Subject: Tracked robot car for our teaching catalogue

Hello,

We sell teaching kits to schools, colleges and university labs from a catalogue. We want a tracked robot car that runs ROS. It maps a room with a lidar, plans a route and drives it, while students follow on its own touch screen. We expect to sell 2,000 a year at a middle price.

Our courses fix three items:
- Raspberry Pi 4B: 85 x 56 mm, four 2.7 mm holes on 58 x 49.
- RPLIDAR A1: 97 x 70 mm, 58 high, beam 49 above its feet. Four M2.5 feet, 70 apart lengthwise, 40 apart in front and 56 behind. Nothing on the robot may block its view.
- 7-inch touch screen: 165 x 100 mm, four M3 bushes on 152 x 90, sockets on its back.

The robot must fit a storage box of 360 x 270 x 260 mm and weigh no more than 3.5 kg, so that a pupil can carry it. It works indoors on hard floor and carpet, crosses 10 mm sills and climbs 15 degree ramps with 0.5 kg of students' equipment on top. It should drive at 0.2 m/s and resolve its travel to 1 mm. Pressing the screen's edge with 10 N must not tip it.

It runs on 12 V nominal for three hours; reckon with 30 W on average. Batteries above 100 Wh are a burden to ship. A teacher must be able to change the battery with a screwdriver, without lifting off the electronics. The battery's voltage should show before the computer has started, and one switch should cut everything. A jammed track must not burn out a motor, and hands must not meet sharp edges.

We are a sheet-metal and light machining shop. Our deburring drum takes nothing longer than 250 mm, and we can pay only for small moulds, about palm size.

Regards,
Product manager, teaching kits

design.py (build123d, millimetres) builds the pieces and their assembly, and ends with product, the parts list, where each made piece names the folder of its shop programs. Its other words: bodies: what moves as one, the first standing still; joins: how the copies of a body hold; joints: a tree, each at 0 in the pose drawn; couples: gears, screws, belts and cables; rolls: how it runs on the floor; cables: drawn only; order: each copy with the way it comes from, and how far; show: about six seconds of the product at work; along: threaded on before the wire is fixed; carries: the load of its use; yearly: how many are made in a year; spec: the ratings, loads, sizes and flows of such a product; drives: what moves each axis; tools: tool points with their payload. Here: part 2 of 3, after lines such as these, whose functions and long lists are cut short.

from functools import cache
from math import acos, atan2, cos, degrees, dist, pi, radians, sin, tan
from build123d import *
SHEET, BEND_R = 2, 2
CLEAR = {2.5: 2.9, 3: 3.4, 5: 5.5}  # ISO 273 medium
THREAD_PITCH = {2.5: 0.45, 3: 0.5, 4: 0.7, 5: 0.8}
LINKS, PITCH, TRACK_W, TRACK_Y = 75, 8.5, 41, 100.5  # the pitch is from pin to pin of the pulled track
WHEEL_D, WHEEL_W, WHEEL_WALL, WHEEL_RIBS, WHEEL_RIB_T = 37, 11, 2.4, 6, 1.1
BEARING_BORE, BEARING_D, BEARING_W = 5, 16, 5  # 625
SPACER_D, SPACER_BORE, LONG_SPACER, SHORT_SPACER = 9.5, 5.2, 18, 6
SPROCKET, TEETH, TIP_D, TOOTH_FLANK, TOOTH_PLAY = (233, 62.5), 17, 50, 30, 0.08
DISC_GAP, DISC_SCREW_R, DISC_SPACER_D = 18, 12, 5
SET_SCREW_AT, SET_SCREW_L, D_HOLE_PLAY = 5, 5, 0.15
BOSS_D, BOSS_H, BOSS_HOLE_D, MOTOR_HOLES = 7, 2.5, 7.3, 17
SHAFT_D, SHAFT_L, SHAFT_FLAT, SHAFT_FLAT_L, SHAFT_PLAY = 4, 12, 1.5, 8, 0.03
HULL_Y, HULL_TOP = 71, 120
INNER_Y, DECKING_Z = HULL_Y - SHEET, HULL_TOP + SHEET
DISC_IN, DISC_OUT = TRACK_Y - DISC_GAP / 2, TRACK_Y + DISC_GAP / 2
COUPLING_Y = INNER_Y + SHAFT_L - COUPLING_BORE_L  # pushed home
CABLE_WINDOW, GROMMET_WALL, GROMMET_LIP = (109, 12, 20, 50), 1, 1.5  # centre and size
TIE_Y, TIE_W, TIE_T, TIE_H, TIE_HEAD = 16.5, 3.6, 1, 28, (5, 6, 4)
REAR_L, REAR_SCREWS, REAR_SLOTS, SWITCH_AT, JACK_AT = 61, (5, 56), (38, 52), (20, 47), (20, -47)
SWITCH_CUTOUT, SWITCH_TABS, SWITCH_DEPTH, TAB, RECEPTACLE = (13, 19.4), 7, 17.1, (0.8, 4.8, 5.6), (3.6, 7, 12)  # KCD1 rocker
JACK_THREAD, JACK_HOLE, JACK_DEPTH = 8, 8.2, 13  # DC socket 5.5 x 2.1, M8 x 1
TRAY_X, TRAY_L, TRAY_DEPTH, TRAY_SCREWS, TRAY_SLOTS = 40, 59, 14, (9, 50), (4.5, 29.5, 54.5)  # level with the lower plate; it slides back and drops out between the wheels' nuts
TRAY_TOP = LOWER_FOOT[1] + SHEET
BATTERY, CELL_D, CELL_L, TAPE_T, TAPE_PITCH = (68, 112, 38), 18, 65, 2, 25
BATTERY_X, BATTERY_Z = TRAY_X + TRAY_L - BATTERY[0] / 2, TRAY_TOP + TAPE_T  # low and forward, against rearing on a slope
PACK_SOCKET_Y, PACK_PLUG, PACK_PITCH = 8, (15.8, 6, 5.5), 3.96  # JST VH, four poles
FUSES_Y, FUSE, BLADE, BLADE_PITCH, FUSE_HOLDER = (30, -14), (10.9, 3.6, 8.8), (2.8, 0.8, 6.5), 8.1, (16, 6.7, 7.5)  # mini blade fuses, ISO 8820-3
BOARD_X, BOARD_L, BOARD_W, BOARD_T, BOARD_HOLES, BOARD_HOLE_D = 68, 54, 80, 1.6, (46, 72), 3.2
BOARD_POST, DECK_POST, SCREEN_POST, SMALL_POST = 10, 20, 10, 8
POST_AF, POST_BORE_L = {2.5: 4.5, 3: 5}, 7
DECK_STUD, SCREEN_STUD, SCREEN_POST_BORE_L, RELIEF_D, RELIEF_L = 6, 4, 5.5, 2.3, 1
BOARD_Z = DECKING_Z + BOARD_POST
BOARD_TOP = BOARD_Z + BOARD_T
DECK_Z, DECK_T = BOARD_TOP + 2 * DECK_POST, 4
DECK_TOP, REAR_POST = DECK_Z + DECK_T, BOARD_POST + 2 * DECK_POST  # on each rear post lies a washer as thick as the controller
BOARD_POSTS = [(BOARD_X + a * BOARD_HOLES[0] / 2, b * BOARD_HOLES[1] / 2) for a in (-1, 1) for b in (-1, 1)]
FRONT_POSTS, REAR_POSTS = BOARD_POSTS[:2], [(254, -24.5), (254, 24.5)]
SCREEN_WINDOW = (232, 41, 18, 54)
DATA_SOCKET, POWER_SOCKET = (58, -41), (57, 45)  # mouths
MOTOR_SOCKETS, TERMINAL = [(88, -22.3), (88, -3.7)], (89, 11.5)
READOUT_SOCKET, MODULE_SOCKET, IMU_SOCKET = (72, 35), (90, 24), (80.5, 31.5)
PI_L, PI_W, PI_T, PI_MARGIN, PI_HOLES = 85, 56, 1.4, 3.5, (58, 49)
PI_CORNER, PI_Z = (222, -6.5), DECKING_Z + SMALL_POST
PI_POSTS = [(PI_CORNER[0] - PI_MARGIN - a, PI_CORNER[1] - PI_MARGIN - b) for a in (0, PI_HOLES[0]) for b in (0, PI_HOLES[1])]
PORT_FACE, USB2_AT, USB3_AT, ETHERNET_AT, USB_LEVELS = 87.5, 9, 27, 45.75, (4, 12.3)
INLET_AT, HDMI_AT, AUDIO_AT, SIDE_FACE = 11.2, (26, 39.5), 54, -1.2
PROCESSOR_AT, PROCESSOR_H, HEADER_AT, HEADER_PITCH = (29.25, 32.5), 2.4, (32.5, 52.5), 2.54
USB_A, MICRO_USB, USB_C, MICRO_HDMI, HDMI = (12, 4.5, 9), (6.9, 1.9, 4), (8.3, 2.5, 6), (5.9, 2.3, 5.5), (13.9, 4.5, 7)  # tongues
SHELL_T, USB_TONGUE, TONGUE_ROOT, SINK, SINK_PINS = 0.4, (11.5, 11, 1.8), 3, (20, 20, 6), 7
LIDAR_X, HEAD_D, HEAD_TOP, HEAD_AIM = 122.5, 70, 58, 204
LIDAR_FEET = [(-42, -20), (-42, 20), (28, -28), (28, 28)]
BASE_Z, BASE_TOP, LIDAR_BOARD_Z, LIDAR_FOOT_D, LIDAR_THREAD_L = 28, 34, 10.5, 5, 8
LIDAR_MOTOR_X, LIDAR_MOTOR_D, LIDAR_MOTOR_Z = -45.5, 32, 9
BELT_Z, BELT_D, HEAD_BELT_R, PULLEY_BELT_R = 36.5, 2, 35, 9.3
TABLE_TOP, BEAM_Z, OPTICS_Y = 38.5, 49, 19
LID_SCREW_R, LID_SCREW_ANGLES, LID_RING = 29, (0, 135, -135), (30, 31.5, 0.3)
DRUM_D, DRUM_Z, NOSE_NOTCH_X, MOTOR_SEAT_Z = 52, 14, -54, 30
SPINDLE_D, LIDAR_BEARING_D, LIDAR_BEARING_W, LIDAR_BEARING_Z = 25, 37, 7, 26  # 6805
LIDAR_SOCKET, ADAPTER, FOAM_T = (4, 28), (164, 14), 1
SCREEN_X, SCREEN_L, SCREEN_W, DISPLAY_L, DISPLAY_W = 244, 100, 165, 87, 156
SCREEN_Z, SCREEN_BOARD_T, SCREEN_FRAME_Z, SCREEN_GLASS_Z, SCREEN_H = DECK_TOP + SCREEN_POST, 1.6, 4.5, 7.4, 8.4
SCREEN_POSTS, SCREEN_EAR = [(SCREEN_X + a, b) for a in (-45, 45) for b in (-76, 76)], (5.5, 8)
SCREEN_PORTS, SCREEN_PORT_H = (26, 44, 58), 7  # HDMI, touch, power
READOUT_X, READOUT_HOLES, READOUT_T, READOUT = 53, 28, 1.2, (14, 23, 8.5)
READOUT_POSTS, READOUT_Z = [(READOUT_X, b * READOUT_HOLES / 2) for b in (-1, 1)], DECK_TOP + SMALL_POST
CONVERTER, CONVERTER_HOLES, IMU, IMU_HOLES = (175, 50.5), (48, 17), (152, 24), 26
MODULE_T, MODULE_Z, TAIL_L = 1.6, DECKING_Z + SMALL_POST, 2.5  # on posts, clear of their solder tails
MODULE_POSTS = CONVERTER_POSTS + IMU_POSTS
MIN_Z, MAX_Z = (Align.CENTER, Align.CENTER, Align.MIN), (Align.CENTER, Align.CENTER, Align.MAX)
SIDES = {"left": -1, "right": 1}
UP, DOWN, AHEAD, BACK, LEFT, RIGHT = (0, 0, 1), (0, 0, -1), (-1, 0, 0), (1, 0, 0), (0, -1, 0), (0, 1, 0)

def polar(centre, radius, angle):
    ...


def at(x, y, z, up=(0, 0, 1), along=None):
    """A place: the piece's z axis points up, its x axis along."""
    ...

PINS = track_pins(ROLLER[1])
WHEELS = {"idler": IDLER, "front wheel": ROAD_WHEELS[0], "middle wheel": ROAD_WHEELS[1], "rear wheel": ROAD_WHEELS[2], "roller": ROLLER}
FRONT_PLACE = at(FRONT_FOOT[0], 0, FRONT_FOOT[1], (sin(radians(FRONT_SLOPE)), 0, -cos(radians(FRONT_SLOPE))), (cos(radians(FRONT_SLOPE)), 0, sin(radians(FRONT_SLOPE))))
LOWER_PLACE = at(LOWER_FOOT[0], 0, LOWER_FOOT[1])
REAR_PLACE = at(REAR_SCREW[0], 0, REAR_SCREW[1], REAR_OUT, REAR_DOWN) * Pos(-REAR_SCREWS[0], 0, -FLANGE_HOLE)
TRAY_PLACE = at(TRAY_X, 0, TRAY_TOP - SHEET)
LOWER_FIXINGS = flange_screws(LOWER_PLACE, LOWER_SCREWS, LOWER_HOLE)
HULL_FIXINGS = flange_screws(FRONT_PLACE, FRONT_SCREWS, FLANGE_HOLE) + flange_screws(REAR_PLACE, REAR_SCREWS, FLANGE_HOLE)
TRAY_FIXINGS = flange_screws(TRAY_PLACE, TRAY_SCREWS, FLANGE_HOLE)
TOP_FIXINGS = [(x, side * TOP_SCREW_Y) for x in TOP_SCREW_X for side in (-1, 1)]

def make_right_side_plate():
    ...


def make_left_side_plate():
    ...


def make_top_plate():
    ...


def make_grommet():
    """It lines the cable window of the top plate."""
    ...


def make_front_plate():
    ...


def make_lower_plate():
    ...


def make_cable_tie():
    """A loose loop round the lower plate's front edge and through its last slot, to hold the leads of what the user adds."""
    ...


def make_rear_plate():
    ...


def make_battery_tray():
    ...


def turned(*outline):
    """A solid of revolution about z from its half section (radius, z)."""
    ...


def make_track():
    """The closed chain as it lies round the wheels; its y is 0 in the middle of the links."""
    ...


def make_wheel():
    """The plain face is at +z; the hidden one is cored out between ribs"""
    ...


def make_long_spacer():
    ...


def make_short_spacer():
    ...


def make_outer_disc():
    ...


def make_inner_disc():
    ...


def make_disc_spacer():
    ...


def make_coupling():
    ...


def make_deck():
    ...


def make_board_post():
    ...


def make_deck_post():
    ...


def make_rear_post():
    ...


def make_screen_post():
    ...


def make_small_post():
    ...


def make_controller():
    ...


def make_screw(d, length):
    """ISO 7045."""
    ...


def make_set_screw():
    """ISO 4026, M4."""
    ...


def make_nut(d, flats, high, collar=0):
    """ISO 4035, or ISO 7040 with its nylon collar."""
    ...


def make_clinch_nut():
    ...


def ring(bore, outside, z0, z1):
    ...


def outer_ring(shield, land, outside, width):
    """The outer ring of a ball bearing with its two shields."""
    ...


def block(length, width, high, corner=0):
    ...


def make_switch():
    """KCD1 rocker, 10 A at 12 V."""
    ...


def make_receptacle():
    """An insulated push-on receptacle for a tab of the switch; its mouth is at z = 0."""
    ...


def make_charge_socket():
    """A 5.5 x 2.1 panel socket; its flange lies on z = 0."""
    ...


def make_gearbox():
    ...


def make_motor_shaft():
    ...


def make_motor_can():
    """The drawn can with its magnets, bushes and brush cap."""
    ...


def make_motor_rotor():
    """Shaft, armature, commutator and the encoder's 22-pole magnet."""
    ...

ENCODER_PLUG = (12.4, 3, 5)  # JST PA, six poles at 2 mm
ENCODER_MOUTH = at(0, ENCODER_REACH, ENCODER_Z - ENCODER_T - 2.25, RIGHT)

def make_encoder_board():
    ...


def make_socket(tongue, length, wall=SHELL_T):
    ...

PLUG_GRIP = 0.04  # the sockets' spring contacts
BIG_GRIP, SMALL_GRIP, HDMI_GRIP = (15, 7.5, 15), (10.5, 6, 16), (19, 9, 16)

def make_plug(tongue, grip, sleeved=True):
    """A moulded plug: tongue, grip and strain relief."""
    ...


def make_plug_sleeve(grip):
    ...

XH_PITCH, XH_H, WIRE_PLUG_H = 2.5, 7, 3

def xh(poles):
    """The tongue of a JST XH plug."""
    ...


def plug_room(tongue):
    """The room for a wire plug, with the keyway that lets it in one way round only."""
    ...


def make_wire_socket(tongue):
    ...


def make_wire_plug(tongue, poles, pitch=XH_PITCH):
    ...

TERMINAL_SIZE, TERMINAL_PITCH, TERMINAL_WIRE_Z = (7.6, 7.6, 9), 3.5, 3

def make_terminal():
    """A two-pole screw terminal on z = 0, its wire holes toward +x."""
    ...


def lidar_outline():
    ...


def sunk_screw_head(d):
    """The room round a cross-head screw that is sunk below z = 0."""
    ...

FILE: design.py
def make_lidar_base():
    outline, head, drum = lidar_outline(), sunk_screw_head(4.6), ring(DRUM_D - 3, DRUM_D, DRUM_Z, BASE_Z)
    with BuildPart() as base:
        extrude(Pos(0, 0, BASE_Z) * outline, BASE_TOP - BASE_Z, dir=(0, 0, 1))
        fillet(base.edges().group_by(Axis.Z)[-1], 0.6)
        add(drum)
        with Locations((LIDAR_MOTOR_X, 0, 0)):
            Cylinder(LIDAR_MOTOR_D / 2, MOTOR_SEAT_Z, align=MIN_Z, mode=Mode.SUBTRACT)
        with Locations((NOSE_NOTCH_X, 0, 0)):
            Box(HEAD_D, HEAD_D, MOTOR_SEAT_Z, align=(Align.MAX, Align.CENTER, Align.MIN), mode=Mode.SUBTRACT)
        with Locations((0, 0, LIDAR_BEARING_Z - 2)):
            Cylinder(LIDAR_BEARING_D / 2 + 2.5, BASE_Z - LIDAR_BEARING_Z + 2, align=MIN_Z)
        Cylinder(LIDAR_BEARING_D / 2 - 2, HEAD_TOP, align=MIN_Z, mode=Mode.SUBTRACT)
        with Locations((0, 0, LIDAR_BEARING_Z)):
            Cylinder(LIDAR_BEARING_D / 2, HEAD_TOP, align=MIN_Z, mode=Mode.SUBTRACT)
        with Locations((0, 0, BASE_TOP)):
            with PolarLocations(28, 15):
                Box(1, 6, 2, align=MIN_Z)  # teeth for the head's optical fork
            with Locations(*LIDAR_FEET, (LIDAR_MOTOR_X - 1, -13), (LIDAR_MOTOR_X - 1, 13)):
                add(head, mode=Mode.SUBTRACT)
        with Locations((LIDAR_MOTOR_X, 0, 0)):
            Cylinder(3.5, HEAD_TOP, align=MIN_Z, mode=Mode.SUBTRACT)
        with Locations(*LIDAR_FEET):
            Cylinder(LIDAR_FOOT_D / 2, BASE_Z, align=MIN_Z)
            Cylinder(2.5 / 2, LIDAR_THREAD_L, align=MIN_Z, mode=Mode.SUBTRACT)
    return base.part


LIDAR_PLUG, LIDAR_SOCKET_H = (14.4, 3, 4), 5.5  # JST PH, seven poles
LIDAR_MOUTH = at(*LIDAR_SOCKET, LIDAR_BOARD_Z - LIDAR_SOCKET_H, DOWN)


def make_lidar_board():
    outline, room, top = lidar_outline(), plug_room(LIDAR_PLUG), LIDAR_BOARD_Z + MODULE_T
    with BuildPart() as board:
        with BuildSketch(Plane.XY.offset(LIDAR_BOARD_Z)):
            add(outline)
            with Locations((LIDAR_MOTOR_X - 1, 0)):
                Rectangle(HEAD_D, HEAD_D, align=(Align.MAX, Align.CENTER), mode=Mode.SUBTRACT)
                Circle(LIDAR_MOTOR_D / 2 + 1.5, mode=Mode.SUBTRACT)
            with Locations(*LIDAR_FEET):
                Circle(LIDAR_FOOT_D / 2, mode=Mode.SUBTRACT)
        extrude(amount=MODULE_T)
        for x, y, length, width, high in ((-8, -27, 5, 4, 1.5), (2, -29, 3, 2, 1), (8, -26, 5, 4, 1.5), (15, -27, 2, 3, 1), (-18, -24, 3, 2, 1), (17, 6, 7, 7, 4), (0, 0, 3, 3, 5)):
            with Locations((x, y, top)):
                Box(length, width, high, align=MIN_Z)
        with Locations(LIDAR_MOUTH):
            Box(LIDAR_PLUG[0] + 1.6, LIDAR_PLUG[1] + 1.6, LIDAR_SOCKET_H, align=MAX_Z)
            add(room, mode=Mode.SUBTRACT)
    return board.part


def make_fixed_coil():
    return ring(14, 19, LIDAR_BOARD_Z + MODULE_T, LIDAR_BEARING_Z + 2)


def make_turning_coil():
    return ring(20, 22, LIDAR_BEARING_Z - 8, LIDAR_BEARING_Z + 2)


def make_lidar_motor():
    r, foot, top = LIDAR_MOTOR_D / 2, LIDAR_MOTOR_Z, MOTOR_SEAT_Z
    return turned((0, foot), (r - 1, foot), (r - 1, foot + 1), (r, foot + 1), (r, top - 0.6), (r - 0.6, top), (3.2, top), (3.2, top + 2), (1.02, top + 2), (1.02, foot + 3), (0, foot + 3))


def make_lidar_pulley():
    """The pulley on the motor's shaft."""
    r, top = PULLEY_BELT_R + 0.4, BELT_Z + 2.2
    blank = turned((0, LIDAR_MOTOR_Z + 3), (1, LIDAR_MOTOR_Z + 3), (1, BASE_TOP + 0.6), (r, BASE_TOP + 0.6), (r, top), (r - 3, top), (r - 3, top - 0.7), (2.5, top - 0.7), (2.5, top), (1, top), (1, top - 0.5), (0, top - 0.5))
    with BuildPart() as pulley:
        add(blank)
        with Locations((0, 0, BELT_Z)):
            Torus(PULLEY_BELT_R, BELT_D / 2, mode=Mode.SUBTRACT)
    return pulley.part


def make_lidar_belt():
    wrap = degrees(acos((HEAD_BELT_R - PULLEY_BELT_R) / -LIDAR_MOTOR_X))
    pulley = (LIDAR_MOTOR_X, 0)
    with BuildPart() as belt:
        with BuildLine(Plane.XY.offset(BELT_Z)) as path:
            CenterArc((0, 0), HEAD_BELT_R, wrap - 180, 360 - 2 * wrap)
            CenterArc(pulley, PULLEY_BELT_R, 180 - wrap, 2 * wrap)
            for side in (-1, 1):
                Line(polar((0, 0), HEAD_BELT_R, 180 + side * wrap), polar(pulley, PULLEY_BELT_R, 180 + side * wrap))
        with BuildSketch(Plane(path.wire() @ 0, z_dir=path.wire() % 0)):
            Circle(BELT_D / 2)
        sweep(path=path.wire())
    return belt.part


def make_lidar_table():
    """The turntable with its belt groove and hollow spindle."""
    r, hub, skirt = HEAD_D / 2, SPINDLE_D / 2, BASE_TOP + 0.6
    seat = LIDAR_BEARING_Z + LIDAR_BEARING_W
    blank = turned((hub - 1.5, LIDAR_BEARING_Z - 1), (hub, LIDAR_BEARING_Z - 1), (hub, seat), (hub + 1.5, seat), (hub + 1.5, TABLE_TOP - 1.8), (r - 3, TABLE_TOP - 1.8), (r - 3, skirt), (r, skirt), (r, TABLE_TOP), (hub - 1.5, TABLE_TOP))
    with BuildPart() as table:
        add(blank)
        with Locations((0, 0, BELT_Z)):
            Torus(HEAD_BELT_R, BELT_D / 2, mode=Mode.SUBTRACT)
        with Locations((-28, 0, TABLE_TOP - 1.8)):
            with GridLocations(4, 0, 2, 1):
                Box(1.5, 3, 2, align=MAX_Z)  # optical fork
    return table.part


def make_lidar_cap():
    """It looks along +x: the laser's round window and the lens's long one."""
    r, wall, head, groove = HEAD_D / 2, 1.5, sunk_screw_head(5.2), ring(*LID_RING[:2], -LID_RING[2], 0)
    screws = [polar((0, 0), LID_SCREW_R, a) for a in LID_SCREW_ANGLES]
    with BuildPart() as cap:
        with Locations((0, 0, TABLE_TOP)):
            Cylinder(r, HEAD_TOP - TABLE_TOP, align=MIN_Z)
            fillet(cap.edges().group_by(Axis.Z)[-1], 1.2)
            Cylinder(r - wall, HEAD_TOP - TABLE_TOP - wall, align=MIN_Z, mode=Mode.SUBTRACT)
            with Locations(*screws):
                Cylinder(3.3, HEAD_TOP - TABLE_TOP - wall, align=MIN_Z)
        with Locations((0, 0, HEAD_TOP)):
            add(groove, mode=Mode.SUBTRACT)
            with Locations(*screws):
                add(head, mode=Mode.SUBTRACT)
        with BuildSketch(Plane.YZ):
            with Locations((-OPTICS_Y, BEAM_Z)):
                Circle(3.75)
            with Locations((OPTICS_Y, BEAM_Z)):
                RectangleRounded(15.5, 9.5, 3.5)
        extrude(amount=HEAD_D, mode=Mode.SUBTRACT)
    return cap.part


def make_range_finder():
    """The head's board with the laser tube, the lens and the line sensor behind it."""
    with BuildPart() as finder:
        with Locations((0, 0, TABLE_TOP)):
            Cylinder(25, MODULE_T, align=MIN_Z)
        with Locations((5, 0, TABLE_TOP + MODULE_T)):
            Box(10, 2 * OPTICS_Y + 12, 15, align=MIN_Z)
            with Locations((-7, OPTICS_Y - 4, 0), (-16, 0, 0)):
                Box(2, 14, 13, align=MIN_Z)
        with BuildSketch(Plane.YZ.offset(10)):
            with Locations((-OPTICS_Y, BEAM_Z)):
                Circle(3)
            with Locations((OPTICS_Y - 1, BEAM_Z)):
                Circle(5.5)
        extrude(amount=12)
    return finder.part


ADAPTER_SIZE = (26, 20)
ADAPTER_MOUTHS = [at(way * ADAPTER_SIZE[0] / 2, 0, MODULE_T + 2.3, (way, 0, 0), (0, way, 0)) for way in (-1, 1)]


def make_adapter():
    """The lidar's serial-to-USB board: the lead's socket at -x, micro-USB at +x."""
    rooms = plug_room(LIDAR_PLUG), Pos(0, 0, -MICRO_USB[2]) * block(*MICRO_USB)
    with BuildPart() as adapter:
        Box(*ADAPTER_SIZE, MODULE_T, align=MIN_Z)
        with Locations((0, 0, MODULE_T)):
            Box(5, 5, 1, align=MIN_Z)
        for mouth, tongue, room in zip(ADAPTER_MOUTHS, (LIDAR_PLUG, MICRO_USB), rooms):
            with Locations(mouth):
                Box(tongue[0] + 1.6, 4.6, 6, align=MAX_Z)
                add(room, mode=Mode.SUBTRACT)
    return adapter.part


# ---------------------------------------------------------------- Computer

def make_computer_board():
    with BuildPart() as board:
        with BuildSketch():
            RectangleRounded(PI_L, PI_W, 3, align=Align.MIN)
            with Locations((PI_MARGIN, PI_MARGIN)):
                with GridLocations(*PI_HOLES, 2, 2, align=Align.MIN):
                    Circle(2.7 / 2, mode=Mode.SUBTRACT)
        extrude(amount=PI_T)
    return board.part


def make_usb_stack():
    with BuildPart() as stack:
        Box(17, 14, 16, align=(Align.MAX, Align.CENTER, Align.MIN))
        with Locations(*((0, 0, z) for z in USB_LEVELS)):
            Box(USB_A[2], USB_A[0], USB_A[1], align=(Align.MAX, Align.CENTER, Align.CENTER), mode=Mode.SUBTRACT)
        with Locations((-USB_A[2], 0, USB_LEVELS[1] + USB_TONGUE[2] / 2)):
            Box(2 * TONGUE_ROOT, *(size - PLUG_GRIP for size in USB_TONGUE[1:]), mode=Mode.SUBTRACT)
    return stack.part


def make_ethernet_socket():
    with BuildPart() as socket:
        Box(21.3, 16, 13.5, align=(Align.MAX, Align.CENTER, Align.MIN))
        for z, wide, high in ((4, 11.8, 7.5), (1.5, 6, 3)):
            with Locations((0, 0, z)):
                Box(14, wide, high, align=(Align.MAX, Align.CENTER, Align.MIN), mode=Mode.SUBTRACT)
    return socket.part


def make_header_pins():
    with BuildPart() as pins:
        Box(19 * HEADER_PITCH + 0.64, HEADER_PITCH + 0.64, 0.3, align=MIN_Z)  # solder under the strip
        with GridLocations(HEADER_PITCH, HEADER_PITCH, 20, 2):
            Box(0.64, 0.64, 8.5, align=MIN_Z)
    return pins.part


def make_header_strip():
    with BuildPart() as strip:
        Box(20 * HEADER_PITCH, 2 * HEADER_PITCH, 2.5, align=MIN_Z)
        Box(19 * HEADER_PITCH + 0.64, HEADER_PITCH + 0.64, 0.3, align=MIN_Z, mode=Mode.SUBTRACT)
        with GridLocations(HEADER_PITCH, HEADER_PITCH, 20, 2):
            Box(0.6, 0.6, 2.5, align=MIN_Z, mode=Mode.SUBTRACT)
    return strip.part


def make_audio_socket():
    with BuildPart() as socket:
        Box(7, 12, 6, align=(Align.CENTER, Align.MIN, Align.MIN))
        with Locations((0, 0, 3)):
            Cylinder(2.9, 5, rotation=(90, 0, 0))
            Cylinder(1.75, 20, rotation=(90, 0, 0), mode=Mode.SUBTRACT)
    return socket.part


def make_heat_sink():
    with BuildPart() as sink:
        Box(*SINK[:2], 1.5, align=MIN_Z)
        with GridLocations(*((size - 1.4) / (SINK_PINS - 1) for size in SINK[:2]), SINK_PINS, SINK_PINS):
            Box(1.4, 1.4, SINK[2], align=MIN_Z)
    return sink.part


# ---------------------------------------------------------------- Screen, readout, modules and battery

def make_screen_board():
    """With four M3 bushes for the posts, four thinner ones for a computer, and its sockets, which point down."""
    with BuildPart() as board:
        Box(SCREEN_L, SCREEN_W, SCREEN_BOARD_T, align=MIN_Z)
        with Locations(((SCREEN_L + SCREEN_EAR[0]) / 2, 0)):
            with GridLocations(0, SCREEN_W - SCREEN_EAR[1], 1, 2):
                Box(*SCREEN_EAR, SCREEN_BOARD_T, align=MIN_Z)
        with Locations(*((x - SCREEN_X, y) for x, y in SCREEN_POSTS)):
            Cylinder(3, SCREEN_FRAME_Z, align=MIN_Z)
            Cylinder(3 / 2, SCREEN_FRAME_Z, align=MIN_Z, mode=Mode.SUBTRACT)
        with Locations((-20, -20, 0)):
            with GridLocations(*reversed(PI_HOLES), 2, 2):
                Cylinder(2.2, 5, align=MAX_Z)
        for y, tongue in zip(SCREEN_PORTS, (HDMI, MICRO_USB, MICRO_USB)):
            with Locations((SCREEN_WINDOW[0] - SCREEN_X, y, -SCREEN_PORT_H)):
                Box(tongue[1] + 1, tongue[0] + 1, SCREEN_PORT_H, align=MIN_Z)
                Box(tongue[1], tongue[0], tongue[2], align=MIN_Z, mode=Mode.SUBTRACT)
    return board.part


def make_screen_frame():
    """The steel tray of the backlight, on its foam pad."""
    with BuildPart() as frame:
        with Locations((0, 0, SCREEN_BOARD_T)):
            Box(SCREEN_L - 18, SCREEN_W - 20, SCREEN_FRAME_Z - SCREEN_BOARD_T, align=MIN_Z)
        with Locations((0, 0, SCREEN_FRAME_Z)):
            Box(SCREEN_L, SCREEN_W, SCREEN_GLASS_Z - SCREEN_FRAME_Z, align=MIN_Z)
    return frame.part


def make_screen_bezel():
    with BuildPart() as bezel:
        with BuildSketch(Plane.XY.offset(SCREEN_GLASS_Z)):
            Rectangle(SCREEN_L, SCREEN_W)
            Rectangle(DISPLAY_L, DISPLAY_W, mode=Mode.SUBTRACT)
        extrude(amount=SCREEN_H - SCREEN_GLASS_Z)
    return bezel.part


def make_readout_board():
    with BuildPart() as board:
        with BuildSketch():
            Rectangle(*READOUT[:2])
            SlotCenterToCenter(READOUT_HOLES, 6, rotation=90)
            with GridLocations(0, READOUT_HOLES, 1, 2):
                Circle(CLEAR[2.5] / 2, mode=Mode.SUBTRACT)
        extrude(amount=READOUT_T)
    return board.part


def make_readout_case():
    with BuildPart() as case:
        Box(READOUT[0], READOUT[1] - 0.4, READOUT[2], align=MIN_Z)
        with Locations((0, 0, READOUT[2])):
            Box(READOUT[0] - 1, READOUT[1] - 1.4, 1, align=MAX_Z, mode=Mode.SUBTRACT)
    return case.part


def make_readout_face():
    """Three digits of seven segments."""
    with BuildPart() as face:
        Box(READOUT[0] - 1, READOUT[1] - 1.4, 1, align=MIN_Z)
        with BuildSketch(Plane.XY.offset(1)):
            with GridLocations(0, 7, 1, 3):
                with GridLocations(4.3, 0, 3, 1):
                    Rectangle(0.8, 3)
                with GridLocations(4.3, 4.2, 2, 2):
                    Rectangle(3.4, 0.8)
        extrude(amount=-0.3, mode=Mode.SUBTRACT)
    return face.part


CONVERTER_SIZE, CONVERTER_TERMINAL_X = (54, 23), 22.5


def make_converter():
    with BuildPart() as module:
        Box(*CONVERTER_SIZE, MODULE_T, align=MIN_Z)
        with GridLocations(*CONVERTER_HOLES, 2, 2):
            Hole(CLEAR[2.5] / 2)
        with GridLocations(2 * CONVERTER_TERMINAL_X, TERMINAL_PITCH, 2, 2):
            Cylinder(0.5, TAIL_L, align=MAX_Z)
        with Locations((0, 0, MODULE_T)):
            with GridLocations(25, 0, 2, 1):
                Cylinder(4, 10, align=MIN_Z)
            for y, size in ((5, (12, 11, 7)), (-6.5, (10, 8, 4.5))):
                with Locations((0, y, 0)):
                    Box(*size, align=MIN_Z)
    return module.part


IMU_SIZE, IMU_SOCKET_X, IMU_CHIP_X = (32, 16), -6, 5


def make_imu():
    with BuildPart() as module:
        Box(*IMU_SIZE, MODULE_T, align=MIN_Z)
        with GridLocations(IMU_HOLES, 0, 2, 1):
            Hole(CLEAR[2.5] / 2)
        with Locations((IMU_SOCKET_X, 0)):
            with GridLocations(0, XH_PITCH, 1, 4):
                Cylinder(0.4, TAIL_L, align=MAX_Z)
        with Locations((IMU_CHIP_X, 0, MODULE_T)):
            Box(3, 3, 1, align=MIN_Z)
    return module.part


def make_battery_sleeve():
    length, width, high = BATTERY
    with BuildPart() as sleeve:
        with BuildSketch(Plane.YZ):
            RectangleRounded(width, high, CELL_D / 2 + 1, align=(Align.CENTER, Align.MIN))
        extrude(amount=length / 2, both=True)
        with BuildSketch(Plane.YZ):
            with Locations((0, high / 2)):
                RectangleRounded(width - 2, high - 2, CELL_D / 2)
        extrude(amount=length / 2 - 0.5, both=True, mode=Mode.SUBTRACT)
        with BuildSketch(Plane.YZ):
            with Locations((0, high / 2)):
                RectangleRounded(width - 26, high - 22, 4)
        extrude(amount=length, both=True, mode=Mode.SUBTRACT)
    return sleeve.part


def make_cells():
    """Twelve 18650 cells, welded to nickel strips."""
    with BuildPart() as cells:
        with BuildSketch():
            with GridLocations(CELL_D, CELL_D, 6, 2):
                Circle(CELL_D / 2 - 0.02)
        extrude(amount=CELL_L)
        with Locations((0, 0, 0), (0, 0, CELL_L - 0.2)):
            Box(5 * CELL_D + 8, CELL_D + 8, 0.2, align=MIN_Z)
    return cells.part


def make_fuse_holder():
    with BuildPart() as holder:
        Box(*FUSE_HOLDER, align=MAX_Z)
        with GridLocations(BLADE_PITCH, 0, 2, 1):
            Box(BLADE[0] - PLUG_GRIP, BLADE[1] - PLUG_GRIP, BLADE[2], align=MAX_Z, mode=Mode.SUBTRACT)
    return holder.part


def make_fuse():
    with BuildPart() as fuse:
        Box(*FUSE, align=MIN_Z)
        with GridLocations(BLADE_PITCH, 0, 2, 1):
            Box(*BLADE, align=MAX_Z)
    return fuse.part


# ---------------------------------------------------------------- Places

def across(side, point, y, way=1, along=UP):
    """On an axle through point (x, z), y from the middle, with the piece's z pointing outward (or inward, if way is -1)."""
    return at(point[0], side * y, point[1], (0, side * way, 0), along)


AXLES = [(side, centre) for side in SIDES.values() for centre in WHEELS.values()]
WHEEL_IN, WHEEL_OUT = TRACK_Y - WHEEL_W / 2, TRACK_Y + WHEEL_W / 2
BEARINGS = [across(side, centre, y) for side, centre in AXLES for y in (WHEEL_IN, WHEEL_OUT - BEARING_W)]
DISC_SCREWS = [(side, polar(SPROCKET, DISC_SCREW_R, 90 + k * 120)) for side in SIDES.values() for k in range(3)]
MOTORS = [across(side, SPROCKET, INNER_Y, along=(0, 0, -side)) for side in SIDES.values()]
LINK_TURNS = [degrees(atan2(b[1] - a[1], b[0] - a[0])) for a, b in zip(PINS, PINS[1:])]
SWITCH = REAR_PLACE * Pos(*SWITCH_AT, SHEET) * Rot(0, 0, 90)
RECEPTACLES = [SWITCH * Pos(way * SWITCH_TABS / 2, 0, TAB[2] - SWITCH_DEPTH) for way in (-1, 1)]
JACK = REAR_PLACE * Pos(*JACK_AT, SHEET)
LIDAR = Pos(LIDAR_X, 0, DECK_TOP)
HEAD = LIDAR * Rot(0, 0, HEAD_AIM)
COMPUTER = Pos(*PI_CORNER, PI_Z) * Rot(0, 0, 180)
ON_COMPUTER = COMPUTER * Pos(0, 0, PI_T)
SCREEN = Pos(SCREEN_X, 0, SCREEN_Z)
ADAPTER_PLACE = at(*ADAPTER, DECK_Z - FOAM_T, DOWN)


def side_port(station, tongue):
    return ON_COMPUTER * at(station, SIDE_FACE, tongue[1] / 2 + SHELL_T, LEFT)


# The mouths of the sockets
USB_PORTS = [ON_COMPUTER * at(PORT_FACE, y, USB_LEVELS[level], BACK) for y, level in ((USB3_AT, 0), (USB2_AT, 0), (USB2_AT, 1))]
INLET_PORT, HDMI_PORTS = side_port(INLET_AT, USB_C), [side_port(x, MICRO_HDMI) for x in HDMI_AT]
DATA_PORT = at(*DATA_SOCKET, BOARD_TOP + MICRO_USB[1] / 2 + SHELL_T, LEFT)
POWER_PORT = at(*POWER_SOCKET, BOARD_TOP + USB_A[1] / 2 + 2 * SHELL_T, RIGHT)
SIX_POLE_PORTS = [at(*p, BOARD_TOP + XH_H, UP, RIGHT) for p in MOTOR_SOCKETS]
TWO_POLE_PORTS = [at(*READOUT_SOCKET, BOARD_TOP + XH_H), at(*MODULE_SOCKET, BOARD_TOP + XH_H, UP, RIGHT)]
FOUR_POLE_PORTS = [at(*IMU_SOCKET, BOARD_TOP + XH_H, UP, RIGHT), at(IMU[0] + IMU_SOCKET_X, IMU[1], MODULE_Z + MODULE_T + XH_H, UP, RIGHT)]
ENCODER_PORTS = [motor * ENCODER_MOUTH for motor in MOTORS]
LIDAR_PORTS, ADAPTER_PORT = [LIDAR * LIDAR_MOUTH, ADAPTER_PLACE * ADAPTER_MOUTHS[0]], ADAPTER_PLACE * ADAPTER_MOUTHS[1]
SCREEN_HDMI_PORT, TOUCH_PORT, SCREEN_POWER_PORT = (at(SCREEN_WINDOW[0], y, SCREEN_Z - SCREEN_PORT_H, DOWN, RIGHT) for y in SCREEN_PORTS)
A_PORTS, MICRO_PORTS = [*USB_PORTS[:2], POWER_PORT], [DATA_PORT, ADAPTER_PORT]
TERMINAL_PLACE = at(*TERMINAL, BOARD_TOP)
CONVERTER_TERMINALS = [at(CONVERTER[0] + way * CONVERTER_TERMINAL_X, CONVERTER[1], MODULE_Z + MODULE_T, UP, (way, 0, 0)) for way in (-1, 1)]
PACK_X, PACK_Z = BATTERY_X + BATTERY[0] / 2 - 0.5, BATTERY_Z + BATTERY[2] / 2
PACK_PORT = at(PACK_X + XH_H, PACK_SOCKET_Y, PACK_Z, BACK)
FUSE_PORTS = [at(PACK_X + FUSE_HOLDER[2], y, PACK_Z, BACK) for y in FUSES_Y]

if __name__ == "__main__":
    track, wheel = make_track(), make_wheel()
    long_spacer, short_spacer, disc_spacer, coupling = make_long_spacer(), make_short_spacer(), make_disc_spacer(), make_coupling()
    inner_disc, outer_disc = make_inner_disc(), make_outer_disc()
    board_post, deck_post, rear_post, screen_post, small_post = make_board_post(), make_deck_post(), make_rear_post(), make_screen_post(), make_small_post()
    screw = cache(make_screw)
    nut, lock_nut, set_screw, washer = make_clinch_nut(), make_nut(5, 8, 4.7, 1.5), make_set_screw(), ring(5.3, 10, 0, 1)
    bearing_inner, bearing_outer = ring(BEARING_BORE, 8.5, 0, BEARING_W), outer_ring(8.6, 12.6, BEARING_D, BEARING_W)
    gearbox, can, rotor, shaft, encoder = make_gearbox(), make_motor_can(), make_motor_rotor(), make_motor_shaft(), make_encoder_board()
    tape, terminal, usb_stack = block(20, BATTERY[1] - 20, TAPE_T), make_terminal(), make_usb_stack()
    hdmi_socket, ribbon_socket = make_socket(MICRO_HDMI, 7.5), block(2.8, 22, 5.5)
    wire_socket, wire_plug = {n: make_wire_socket(xh(n)) for n in (2, 4, 6)}, {n: make_wire_plug(xh(n), n) for n in (2, 4, 6)}
    encoder_plug, lidar_plug = make_wire_plug(ENCODER_PLUG, 6, 2), make_wire_plug(LIDAR_PLUG, 7, 2)
    fuse_holder, fuse, receptacle, post_washer = make_fuse_holder(), make_fuse(), make_receptacle(), ring(3.2, 7, 0, BOARD_T)
    usb_plug, micro_plug, screen_plug = make_plug(USB_A, BIG_GRIP), make_plug(MICRO_USB, SMALL_GRIP), make_plug(MICRO_USB, SMALL_GRIP, False)
    big_sleeve, small_sleeve = make_plug_sleeve(BIG_GRIP), make_plug_sleeve(SMALL_GRIP)

    assembly = Compound(children=[
        Location((0, -HULL_Y, 0), (90, 0, 0)) * make_left_side_plate(),  # Left side plate-1
        Location((0, HULL_Y, 0), (90, 0, 0)) * make_right_side_plate(),  # Right side plate-1
        Location((0, 0, HULL_TOP)) * make_top_plate(),  # Top plate-1
        FRONT_PLACE * make_front_plate(),  # Front plate-1
        LOWER_PLACE * make_lower_plate(),  # Lower plate-1
        LOWER_PLACE * Pos(0, TIE_Y) * make_cable_tie(),  # Cable tie-1
        REAR_PLACE * make_rear_plate(),  # Rear plate-1
        TRAY_PLACE * make_battery_tray(),  # Battery tray-1
        *[across(side, p, HULL_Y) * screw(3, 8) for side in SIDES.values() for p in LOWER_FIXINGS],  # Lower plate screw
        *[across(side, p, HULL_Y) * screw(3, 6) for side in SIDES.values() for p in HULL_FIXINGS],  # Hull screw
        *[across(side, p, INNER_Y - SHEET, -1, BACK) * nut for side in SIDES.values() for p in HULL_FIXINGS],  # Hull nut
        *[across(side, p, HULL_Y) * screw(3, 6) for side in SIDES.values() for p in TRAY_FIXINGS],  # Tray screw
        *[across(side, p, INNER_Y - SHEET, -1, BACK) * nut for side in SIDES.values() for p in TRAY_FIXINGS],  # Tray nut
        Location((*CABLE_WINDOW[:2], HULL_TOP)) * make_grommet(),  # Cable grommet-1
        *[at(*p, DECKING_Z) * screw(3, 6) for p in TOP_FIXINGS],  # Top screw
        *[at(*p, HULL_TOP - SHEET, DOWN, RIGHT) * nut for p in TOP_FIXINGS],  # Top nut

        *[motor * gearbox for motor in MOTORS],  # Gearbox
        *[motor * can for motor in MOTORS],  # Motor can
        *[motor * encoder for motor in MOTORS],  # Encoder board
        *[motor * rotor for motor in MOTORS],  # Motor rotor
        *[across(side, SPROCKET, INNER_Y) * shaft for side in SIDES.values()],  # Motor shaft
        *[motor * Pos(way * MOTOR_HOLES / 2, 0, SHEET) * screw(3, 6) for motor in MOTORS for way in (-1, 1)],  # Motor screw
        *[across(side, SPROCKET, COUPLING_Y) * coupling for side in SIDES.values()],  # Coupling
        *[at(SPROCKET[0], side * (COUPLING_Y + SET_SCREW_AT), SPROCKET[1] + SHAFT_FLAT + SET_SCREW_L) * set_screw for side in SIDES.values()],  # Set screw
        *[across(side, SPROCKET, DISC_IN - SHEET) * inner_disc for side in SIDES.values()],  # Inner disc
        *[across(side, SPROCKET, DISC_OUT) * outer_disc for side in SIDES.values()],  # Outer disc
        *[across(side, p, DISC_IN) * disc_spacer for side, p in DISC_SCREWS],  # Disc spacer

        *[across(side, p, y, way) * screw(2.5, 8) for side, p in DISC_SCREWS for y, way in ((DISC_IN - SHEET, -1), (DISC_OUT + SHEET, 1))],  # Disc screw
        *[across(side, SPROCKET, DISC_OUT + SHEET) * screw(5, 10) for side in SIDES.values()],  # End screw

        *[across(side, centre, TRACK_Y) * wheel for side, centre in AXLES],  # Wheel
        *[place * bearing_outer for place in BEARINGS],  # Bearing outer ring
        *[place * bearing_inner for place in BEARINGS],  # Bearing inner ring
        *[across(side, centre, WHEEL_IN + BEARING_W) * washer for side, centre in AXLES],  # Bearing washer
        *[across(side, centre, HULL_Y) * short_spacer for side, centre in AXLES],  # Short spacer
        *[across(side, centre, HULL_Y + SHORT_SPACER) * long_spacer for side, centre in AXLES],  # Long spacer
        *[across(side, centre, WHEEL_OUT) * screw(5, 45) for side, centre in AXLES],  # Axle bolt
        *[across(side, centre, INNER_Y, -1) * lock_nut for side, centre in AXLES],  # Lock nut
        *[Location((0, side * TRACK_Y, 0)) * track for side in SIDES.values()],  # Track

        *[at(TRAY_X + (TRAY_L + way * TAPE_PITCH) / 2, 0, TRAY_TOP) * tape for way in (-1, 1)],  # Battery tape
        Location((BATTERY_X, 0, BATTERY_Z)) * make_battery_sleeve(),  # Battery sleeve-1
        at(2 * BATTERY_X - PACK_X, 0, PACK_Z, BACK) * make_cells(),  # Battery cells-1
        at(PACK_X, 0, PACK_Z, AHEAD) * block(90, 20, 2),  # Battery protection board-1
        PACK_PORT * make_wire_socket(PACK_PLUG),  # Battery socket-1
        *[port * fuse_holder for port in FUSE_PORTS],  # Battery fuse holder
        FUSE_PORTS[0] * fuse,  # Main fuse-1
        FUSE_PORTS[1] * fuse,  # Charging fuse-1
        PACK_PORT * make_wire_plug(PACK_PLUG, 4, PACK_PITCH),  # Battery plug-1
        SWITCH * make_switch(),  # Main switch-1
        *[place * receptacle for place in RECEPTACLES],  # Switch receptacle
        JACK * make_charge_socket(),  # Charging socket-1
        JACK * at(0, 0, -SHEET, DOWN) * make_nut(JACK_THREAD, 13, 4),  # Socket nut-1

        *[at(*p, DECKING_Z) * board_post for p in BOARD_POSTS],  # Board post
        *[at(*p, DECKING_Z) * rear_post for p in REAR_POSTS],  # Rear post
        *[at(*p, DECKING_Z + REAR_POST) * post_washer for p in REAR_POSTS],  # Post washer
        *[at(*p, HULL_TOP, DOWN) * screw(3, 6) for p in BOARD_POSTS + REAR_POSTS],  # Post screw
        Location((BOARD_X, 0, BOARD_Z)) * make_controller(),  # Controller-1
        *[at(*p, BOARD_TOP) * screw(3, 6) for p in BOARD_POSTS[2:]],  # Controller screw
        *[at(*p, BOARD_TOP + k * DECK_POST) * deck_post for k in range(2) for p in FRONT_POSTS],  # Deck post
        DATA_PORT * make_socket(MICRO_USB, 5.5),  # Data socket-1
        POWER_PORT * make_socket(USB_A, 14, 2 * SHELL_T),  # Power socket-1
        *[port * wire_socket[6] for port in SIX_POLE_PORTS],  # Motor socket
        *[port * wire_socket[2] for port in TWO_POLE_PORTS],  # Outlet socket
        FOUR_POLE_PORTS[0] * wire_socket[4],  # Sensor socket-1
        TERMINAL_PLACE * terminal,  # Supply terminal-1

        *[at(*p, z) * small_post for posts, z in ((PI_POSTS + MODULE_POSTS, DECKING_Z), (READOUT_POSTS, DECK_TOP)) for p in posts],  # Small post
        *[at(*p, z, way) * screw(2.5, 5) for z, way in ((HULL_TOP, DOWN), (PI_Z + PI_T, UP)) for p in PI_POSTS],  # Computer screw
        COMPUTER * make_computer_board(),  # Computer board-1
        *[ON_COMPUTER * Pos(PORT_FACE, y) * usb_stack for y in (USB3_AT, USB2_AT)],  # Computer USB stack
        ON_COMPUTER * Pos(PORT_FACE - USB_A[2] - TONGUE_ROOT + USB_TONGUE[0] / 2, USB3_AT, USB_LEVELS[1]) * block(*USB_TONGUE),  # Computer USB tongue-1
        ON_COMPUTER * Pos(PORT_FACE, ETHERNET_AT) * make_ethernet_socket(),  # Computer Ethernet socket-1
        INLET_PORT * make_socket(USB_C, 7.5),  # Computer inlet-1
        *[port * hdmi_socket for port in HDMI_PORTS],  # Computer HDMI socket
        ON_COMPUTER * Pos(AUDIO_AT, 0) * make_audio_socket(),  # Computer audio socket-1
        ON_COMPUTER * Pos(*HEADER_AT) * make_header_strip(),  # Computer header strip-1
        ON_COMPUTER * Pos(*HEADER_AT) * make_header_pins(),  # Computer header pins-1
        *[ON_COMPUTER * Pos(*p) * ribbon_socket for p in ((4, 28), (46.5, 11.5))],  # Computer ribbon socket
        ON_COMPUTER * Pos(*PROCESSOR_AT) * block(15, 15, PROCESSOR_H),  # Computer processor-1
        ON_COMPUTER * Pos(45, PROCESSOR_AT[1]) * block(10, 15, 1),  # Computer memory-1
        ON_COMPUTER * Pos(12, 42) * block(10.5, 13, 1.6),  # Computer radio-1
        COMPUTER * at(6.5, 28, 0, DOWN) * block(13, 12, 1.4),  # Computer card holder-1
        ON_COMPUTER * Pos(*PROCESSOR_AT, PROCESSOR_H) * make_heat_sink(),  # Heat sink-1

        *[at(*p, z, way) * screw(2.5, 5) for z, way in ((HULL_TOP, DOWN), (MODULE_Z + MODULE_T, UP)) for p in MODULE_POSTS],  # Module screw
        Location((*CONVERTER, MODULE_Z)) * make_converter(),  # Converter board-1
        *[place * terminal for place in CONVERTER_TERMINALS],  # Converter terminal
        Location((*IMU, MODULE_Z)) * make_imu(),  # Inertial module-1
        FOUR_POLE_PORTS[1] * wire_socket[4],  # Inertial module socket-1

        Location((0, 0, DECK_Z)) * make_deck(),  # Deck-1
        *[at(*p, DECK_TOP) * screw(3, 10) for p in FRONT_POSTS + REAR_POSTS],  # Deck screw
        LIDAR * make_lidar_base(),  # Lidar base-1
        LIDAR * make_lidar_board(),  # Lidar board-1
        LIDAR * make_fixed_coil(),  # Lidar fixed coil-1
        LIDAR * Pos(LIDAR_MOTOR_X, 0) * make_lidar_motor(),  # Lidar motor-1
        LIDAR * Pos(LIDAR_MOTOR_X, 0) * make_lidar_pulley(),  # Lidar pulley-1
        LIDAR * make_lidar_belt(),  # Lidar belt-1
        LIDAR * Pos(0, 0, LIDAR_BEARING_Z) * outer_ring(28.9, 33.2, LIDAR_BEARING_D, LIDAR_BEARING_W),  # Lidar bearing outer ring-1
        LIDAR * Pos(0, 0, LIDAR_BEARING_Z) * ring(SPINDLE_D, 28.8, 0, LIDAR_BEARING_W),  # Lidar bearing inner ring-1
        HEAD * make_lidar_table(),  # Lidar turntable-1
        HEAD * make_turning_coil(),  # Lidar turning coil-1
        HEAD * make_range_finder(),  # Lidar range finder-1
        HEAD * make_lidar_cap(),  # Lidar cap-1
        *[at(LIDAR_X + x, y, DECK_Z, DOWN) * screw(2.5, 10) for x, y in LIDAR_FEET],  # Lidar screw
        Location((*ADAPTER, DECK_Z - FOAM_T)) * block(ADAPTER_SIZE[0] - 4, ADAPTER_SIZE[1] - 4, FOAM_T),  # Adapter tape-1
        ADAPTER_PLACE * make_adapter(),  # Lidar adapter-1
        Location((READOUT_X, 0, READOUT_Z)) * make_readout_board(),  # Readout board-1
        Location((READOUT_X, 0, READOUT_Z + READOUT_T)) * make_readout_case(),  # Readout case-1
        Location((READOUT_X, 0, READOUT_Z + READOUT_T + READOUT[2] - 1)) * make_readout_face(),  # Readout face-1
        *[at(*p, READOUT_Z + READOUT_T) * screw(2.5, 4) for p in READOUT_POSTS],  # Readout screw
        *[at(*p, DECK_Z, DOWN) * screw(2.5, 8) for p in READOUT_POSTS],  # Readout post screw
        *[at(*p, SCREEN_Z, DOWN) * screen_post for p in SCREEN_POSTS],  # Screen post
        *[at(*p, DECK_Z, DOWN) * screw(3, 8) for p in SCREEN_POSTS],  # Screen screw
        SCREEN * make_screen_board(),  # Screen board-1
        SCREEN * make_screen_frame(),  # Screen frame-1
        SCREEN * make_screen_bezel(),  # Screen bezel-1
        SCREEN * Pos(0, 0, SCREEN_GLASS_Z) * block(DISPLAY_L, DISPLAY_W, SCREEN_H - SCREEN_GLASS_Z),  # Screen panel-1

        *[port * usb_plug for port in A_PORTS],  # USB plug
        *[port * big_sleeve for port in A_PORTS],  # USB plug sleeve
        *[port * micro_plug for port in MICRO_PORTS],  # Micro plug
        *[port * small_sleeve for port in MICRO_PORTS],  # Micro plug sleeve
        USB_PORTS[2] * make_plug(USB_A, BIG_GRIP, False),  # Touch plug-1
        *[port * screen_plug for port in (TOUCH_PORT, SCREEN_POWER_PORT)],  # Screen plug
        INLET_PORT * make_plug(USB_C, SMALL_GRIP, False),  # Inlet plug-1
        HDMI_PORTS[0] * make_plug(MICRO_HDMI, SMALL_GRIP, False),  # Micro HDMI plug-1
        SCREEN_HDMI_PORT * make_plug(HDMI, HDMI_GRIP, False),  # HDMI plug-1
        *[port * wire_plug[6] for port in SIX_POLE_PORTS],  # Motor plug
        *[port * wire_plug[2] for port in TWO_POLE_PORTS],  # Outlet plug
        *[port * wire_plug[4] for port in FOUR_POLE_PORTS],  # Sensor plug
        *[port * encoder_plug for port in ENCODER_PORTS],  # Encoder plug
        *[port * lidar_plug for port in LIDAR_PORTS],  # Lidar plug
    ])


# ---------------------------------------------------------------- Product

def copies(piece, last, first=1):
    return [f"{piece}-{n}" for n in range(first, last + 1)]


def put(names, way, travel):
    return {"put": [names] if isinstance(names, str) else names, "from": list(way), "travel": travel}


def group(name, steps, way, travel):
    return [{"group": name, "steps": steps}, put(f"@{name}", way, travel)]


def made(name, material, finish, **more):
    return {name: {"folder": name.lower().replace(" ", "_"), "material": material, "finish": finish, **more}}


def unit(sold_as, *parts):
    """The parts of one bought unit: name, material, finish, grams, and tapped holes if any."""
    return {name: {"bought": sold_as, "material": material, "finish": finish, "grams": grams, **({"threads": threads[0]} if threads else {})} for name, material, finish, grams, *threads in parts}


def thread(d, x, y, z0, z1, male=False):
    return {"male": male, "d": d, "pitch": THREAD_PITCH[d], "from": [x, y, z0], "to": [x, y, z1]}


def standoff(name, shape, d, length, grams, stud=0, depth=0):
    """A stock brass post: tapped through, or to depth from the top, with a stud or a second hole below."""
    threads = [thread(d, 0, 0, length, length - (depth or length))]
    if depth:
        threads.append(thread(d, 0, 0, -RELIEF_L, -stud, True) if stud else thread(d, 0, 0, 0, depth))
    return unit(f"{shape} brass standoff M{d} x {length}" + (f" + {stud}" if stud else ""), (name, "brass", "brass", grams, threads))


BLUE, BLACK, WHITE, CREAM, COPPER = "#0a9fdc anodised aluminium", "black plastic", "white plastic", "#ece6d6 plastic", "#b88468 paint"
SHEET_ALLOY, STEEL, GREEN_BOARD, BLUE_BOARD = "aluminium 5052-H32", "stainless steel", "#2f7d4f plastic", "#1d5c9e plastic"
pieces = {}
for name in ("Left side plate", "Right side plate", "Top plate", "Front plate", "Lower plate", "Rear plate", "Battery tray", "Inner disc", "Outer disc"):
    pieces |= made(name, SHEET_ALLOY, BLUE)
for entry in (
    made("Coupling", "aluminium 6061-T6", "aluminium"),
    standoff("Disc spacer", "round", 2.5, DISC_GAP, 2.2),
    made("Wheel", "acetal (POM)", BLACK),
    made("Long spacer", "PA6", "#e4e8dc plastic"),
    made("Short spacer", "PA6", "#e4e8dc plastic"),
    unit("link track chain, 75 nylon links on steel pins, 41 wide, pitch 8.5 under pull", ("Track", "PA6", BLACK, 105)),
    made("Deck", "acrylic", BLACK),
    standoff("Board post", "hexagon", 3, BOARD_POST, 1.2),
    standoff("Deck post", "hexagon", 3, DECK_POST, 3.5, DECK_STUD, POST_BORE_L),
    standoff("Rear post", "hexagon", 3, REAR_POST, 8.3, 0, POST_BORE_L),
    standoff("Screen post", "hexagon", 3, SCREEN_POST, 1.7, SCREEN_STUD, SCREEN_POST_BORE_L),
    standoff("Small post", "hexagon", 2.5, SMALL_POST, 0.9),
    unit("nylon washer 3.2 x 7 x 1.6", ("Post washer", "PA6", BLACK, 0.1)),
    made("Controller", "FR4", BLUE_BOARD),
    # Screws that get no lock nut have a dry locking patch on the thread
    {name: {"bought": size} for size, names in {
        "ISO7045 M3x10": ("Deck screw",), "ISO7045 M3x8": ("Lower plate screw", "Screen screw"), "ISO7045 M3x6": ("Hull screw", "Tray screw", "Top screw", "Motor screw", "Post screw", "Controller screw"),
        "ISO7045 M2.5x10": ("Lidar screw",), "ISO7045 M2.5x8": ("Disc screw", "Readout post screw"), "ISO7045 M2.5x5": ("Computer screw", "Module screw"), "ISO7045 M2.5x4": ("Readout screw",),
        "ISO7045 M5x10": ("End screw",), "ISO7045 M5x45": ("Axle bolt",), "ISO4026 M4x5": ("Set screw",), "CLINCH M3": ("Hull nut", "Tray nut", "Top nut"), "ISO7040 M5": ("Lock nut",),
        "ISO7089 M5": ("Bearing washer",), "BEARING 625": ("Bearing outer ring", "Bearing inner ring"), "SWITCH rocker": ("Main switch",),
        "JACK 5.5x2.1": ("Charging socket",), "ISO4035 M8x1": ("Socket nut",)}.items() for name in names},
    unit("25 mm DC gear motor 12 V 3 A stall with spur gearbox 45:1 and Hall encoder",
         ("Gearbox", "steel", "zinc steel", 36, [thread(3, way * MOTOR_HOLES / 2, 0, 0, -5) for way in (-1, 1)]), ("Motor can", "steel", "zinc steel", 36),
         ("Motor rotor", "steel", "copper", 22), ("Motor shaft", "steel", STEEL, 3), ("Encoder board", "FR4", GREEN_BOARD, 3)),
    unit("lithium-ion battery 3S4P 11.1 V 8400 mAh with protection board, thermistor and fused leads",
         ("Battery sleeve", "PVC", "#1560bd plastic", 28), ("Battery cells", "steel", "#4f9a5a plastic", 552), ("Battery protection board", "FR4", GREEN_BOARD, 10), ("Battery socket", "PA6", WHITE, 1.5),
         ("Battery fuse holder", "PA6", BLACK, 1.5)),
    unit("mini blade fuse 10 A 32 V", ("Main fuse", "PA6", "#c8201c plastic", 0.6)),
    unit("mini blade fuse 3 A 32 V", ("Charging fuse", "PA6", "#7a3fb0 plastic", 0.6)),
    unit("insulated push-on receptacle 4.8 x 0.8, 15 A", ("Switch receptacle", "PA6", "#c8201c plastic", 0.6)),
    unit("nylon cable tie 3.6 x 100", ("Cable tie", "PA6", BLACK, 0.5)),
    unit("JST VH plug, 4 poles, 10 A", ("Battery plug", "PA6", WHITE, 1.5)),
    unit("rubber edge grommet for 2 mm sheet", ("Cable grommet", "rubber", "black rubber", 1)),
    unit("hook-and-loop tape 20 mm, self-adhesive", ("Battery tape", "fabric", "black fabric", 2)),
    unit("double-sided foam tape 1 mm, 22 x 16", ("Adapter tape", "foam", BLACK, 0.2)),
    unit("micro-USB B socket", ("Data socket", "steel", STEEL, 0.3)),
    unit("USB-A socket 5 V 3 A", ("Power socket", "steel", STEEL, 2)),
    unit("JST XH socket, 6 poles, 3 A", ("Motor socket", "PA6", WHITE, 0.7)),
    unit("JST XH socket, 2 poles, 3 A", ("Outlet socket", "PA6", WHITE, 0.3)),
    unit("JST XH socket, 4 poles, 3 A", ("Sensor socket", "PA6", WHITE, 0.5)),
    unit("screw terminal 3.5 mm, 2 poles, 17 A", ("Supply terminal", "PA6", "#3fae5a plastic", 1.5)),
    unit("Raspberry Pi 4 Model B computer, 2 GB, 5 V 3 A, with 16 GB card",
         ("Computer board", "FR4", GREEN_BOARD, 19), ("Computer USB stack", "steel", STEEL, 5), ("Computer USB tongue", "PA6", "#1f62d0 plastic", 0.2), ("Computer Ethernet socket", "steel", STEEL, 5), ("Computer inlet", "steel", STEEL, 0.7),
         ("Computer HDMI socket", "steel", STEEL, 0.5), ("Computer audio socket", "PA6", BLACK, 1), ("Computer header strip", "PA6", BLACK, 1), ("Computer header pins", "brass", "brass", 2),
         ("Computer ribbon socket", "PA6", CREAM, 0.6), ("Computer processor", "steel", STEEL, 2.5), ("Computer memory", "epoxy", BLACK, 0.5), ("Computer radio", "steel", STEEL, 0.6), ("Computer card holder", "steel", STEEL, 0.8)),
    unit("pin heat sink 20 x 20 x 6 with thermal tape", ("Heat sink", "aluminium", "black paint", 3)),
    unit("step-down converter module 12 V to 5 V 3 A", ("Converter board", "FR4", BLUE_BOARD, 15), ("Converter terminal", "PA6", "#2f58d8 plastic", 1.5)),
    unit("nine-axis inertial sensor module MPU-9250, 3.3 V", ("Inertial module", "FR4", BLUE_BOARD, 2.5), ("Inertial module socket", "PA6", WHITE, 0.5)),
    unit("RPLIDAR A1M8 lidar with DC motor and belt, 5 V 0.5 A",
         ("Lidar base", "ABS", BLACK, 33, [thread(2.5, x, y, 0, LIDAR_THREAD_L) for x, y in LIDAR_FEET]), ("Lidar board", "FR4", BLACK, 16), ("Lidar fixed coil", "copper", BLACK, 7),
         ("Lidar motor", "steel", "zinc steel", 42), ("Lidar pulley", "ABS", BLACK, 2), ("Lidar belt", "rubber", "black rubber", 1),
         ("Lidar bearing outer ring", "steel", STEEL, 14), ("Lidar bearing inner ring", "steel", STEEL, 8), ("Lidar turntable", "ABS", BLACK, 10),
         ("Lidar turning coil", "copper", BLACK, 4), ("Lidar range finder", "ABS", BLACK, 19), ("Lidar cap", "ABS", BLACK, 14)),
    unit("CP2102 serial-to-USB adapter 5 V", ("Lidar adapter", "FR4", BLACK, 4)),
    unit("three-digit LED voltmeter 0.36 inch, 4.5 to 30 V", ("Readout board", "FR4", GREEN_BOARD, 1.5), ("Readout case", "PC", WHITE, 3), ("Readout face", "PC", "#5a1a26 plastic", 0.5)),
    unit("7-inch HDMI touch screen 1024 x 600, 5 V 0.6 A",
         ("Screen board", "FR4", "#d8dcd8 plastic", 70, [thread(3, x - SCREEN_X, y, 0, SCREEN_FRAME_Z) for x, y in SCREEN_POSTS]), ("Screen frame", "steel", STEEL, 130),
         ("Screen bezel", "glass", BLACK, 10), ("Screen panel", "glass", "#c81c08 plastic", 55)),
    unit("USB-A plug of a braided lead", ("USB plug", "PVC", WHITE, 6), ("USB plug sleeve", "aluminium", COPPER, 1)),
    unit("micro-USB plug of a braided lead", ("Micro plug", "PVC", WHITE, 3), ("Micro plug sleeve", "aluminium", COPPER, 0.7)),
    unit("USB-A plug of a lead", ("Touch plug", "PVC", BLACK, 6)),
    unit("micro-USB plug of a lead", ("Screen plug", "PVC", BLACK, 3)),
    unit("USB-C plug of a lead, 3 A", ("Inlet plug", "PVC", WHITE, 4)),
    unit("micro-HDMI plug of a lead", ("Micro HDMI plug", "PVC", BLACK, 4)),
    unit("HDMI plug of a lead", ("HDMI plug", "PVC", BLACK, 9)),
    unit("JST XH plug, 6 poles, 3 A with AWG 22", ("Motor plug", "PA6", WHITE, 0.8)),
    unit("JST XH plug, 2 poles", ("Outlet plug", "PA6", WHITE, 0.3)),
    unit("JST XH plug, 4 poles", ("Sensor plug", "PA6", WHITE, 0.5)),
    unit("JST PA plug, 2 mm, 6 poles, 3 A with AWG 22", ("Encoder plug", "PA6", WHITE, 0.4)),
    unit("JST PH plug, 7 poles", ("Lidar plug", "PA6", WHITE, 0.4)),
):
    pieces |= entry

bodies = {"hull": ["Left side plate-1"], "lidar head": [f"Lidar {part}-1" for part in ("turntable", "bearing inner ring", "turning coil", "range finder", "cap")], "lidar pulley": ["Lidar pulley-1"]}
joints = [{"name": "lidar", "type": "hinge", "on": "hull", "moves": "lidar head", "at": [LIDAR_X, 0, DECK_TOP + BELT_Z], "axis": list(UP)},
          {"name": "lidar pulley", "type": "hinge", "on": "hull", "moves": "lidar pulley", "at": [LIDAR_X + LIDAR_MOTOR_X, 0, DECK_TOP + BELT_Z], "axis": list(UP)}]
couples = [{"follows": "lidar pulley", "drive": "lidar", "between": ["Lidar pulley-1", "Lidar turntable-1"], "belt": "Lidar belt-1"}]
drives = [{"joint": "lidar", "by": ["Lidar motor-1", "Lidar pulley-1"], "rated": 0.005, "peak": 0.02, "speed": 3600}]  # torques estimated
joins, hull_steps, gear_steps, track_steps = [], {}, [], []


def hinge(name, side, centre, y, members):
    bodies[name] = members
    joints.append({"name": name, "type": "hinge", "on": "hull", "moves": name, "at": [centre[0], side * y, centre[1]], "axis": list(LEFT)})  # positive drives it forward
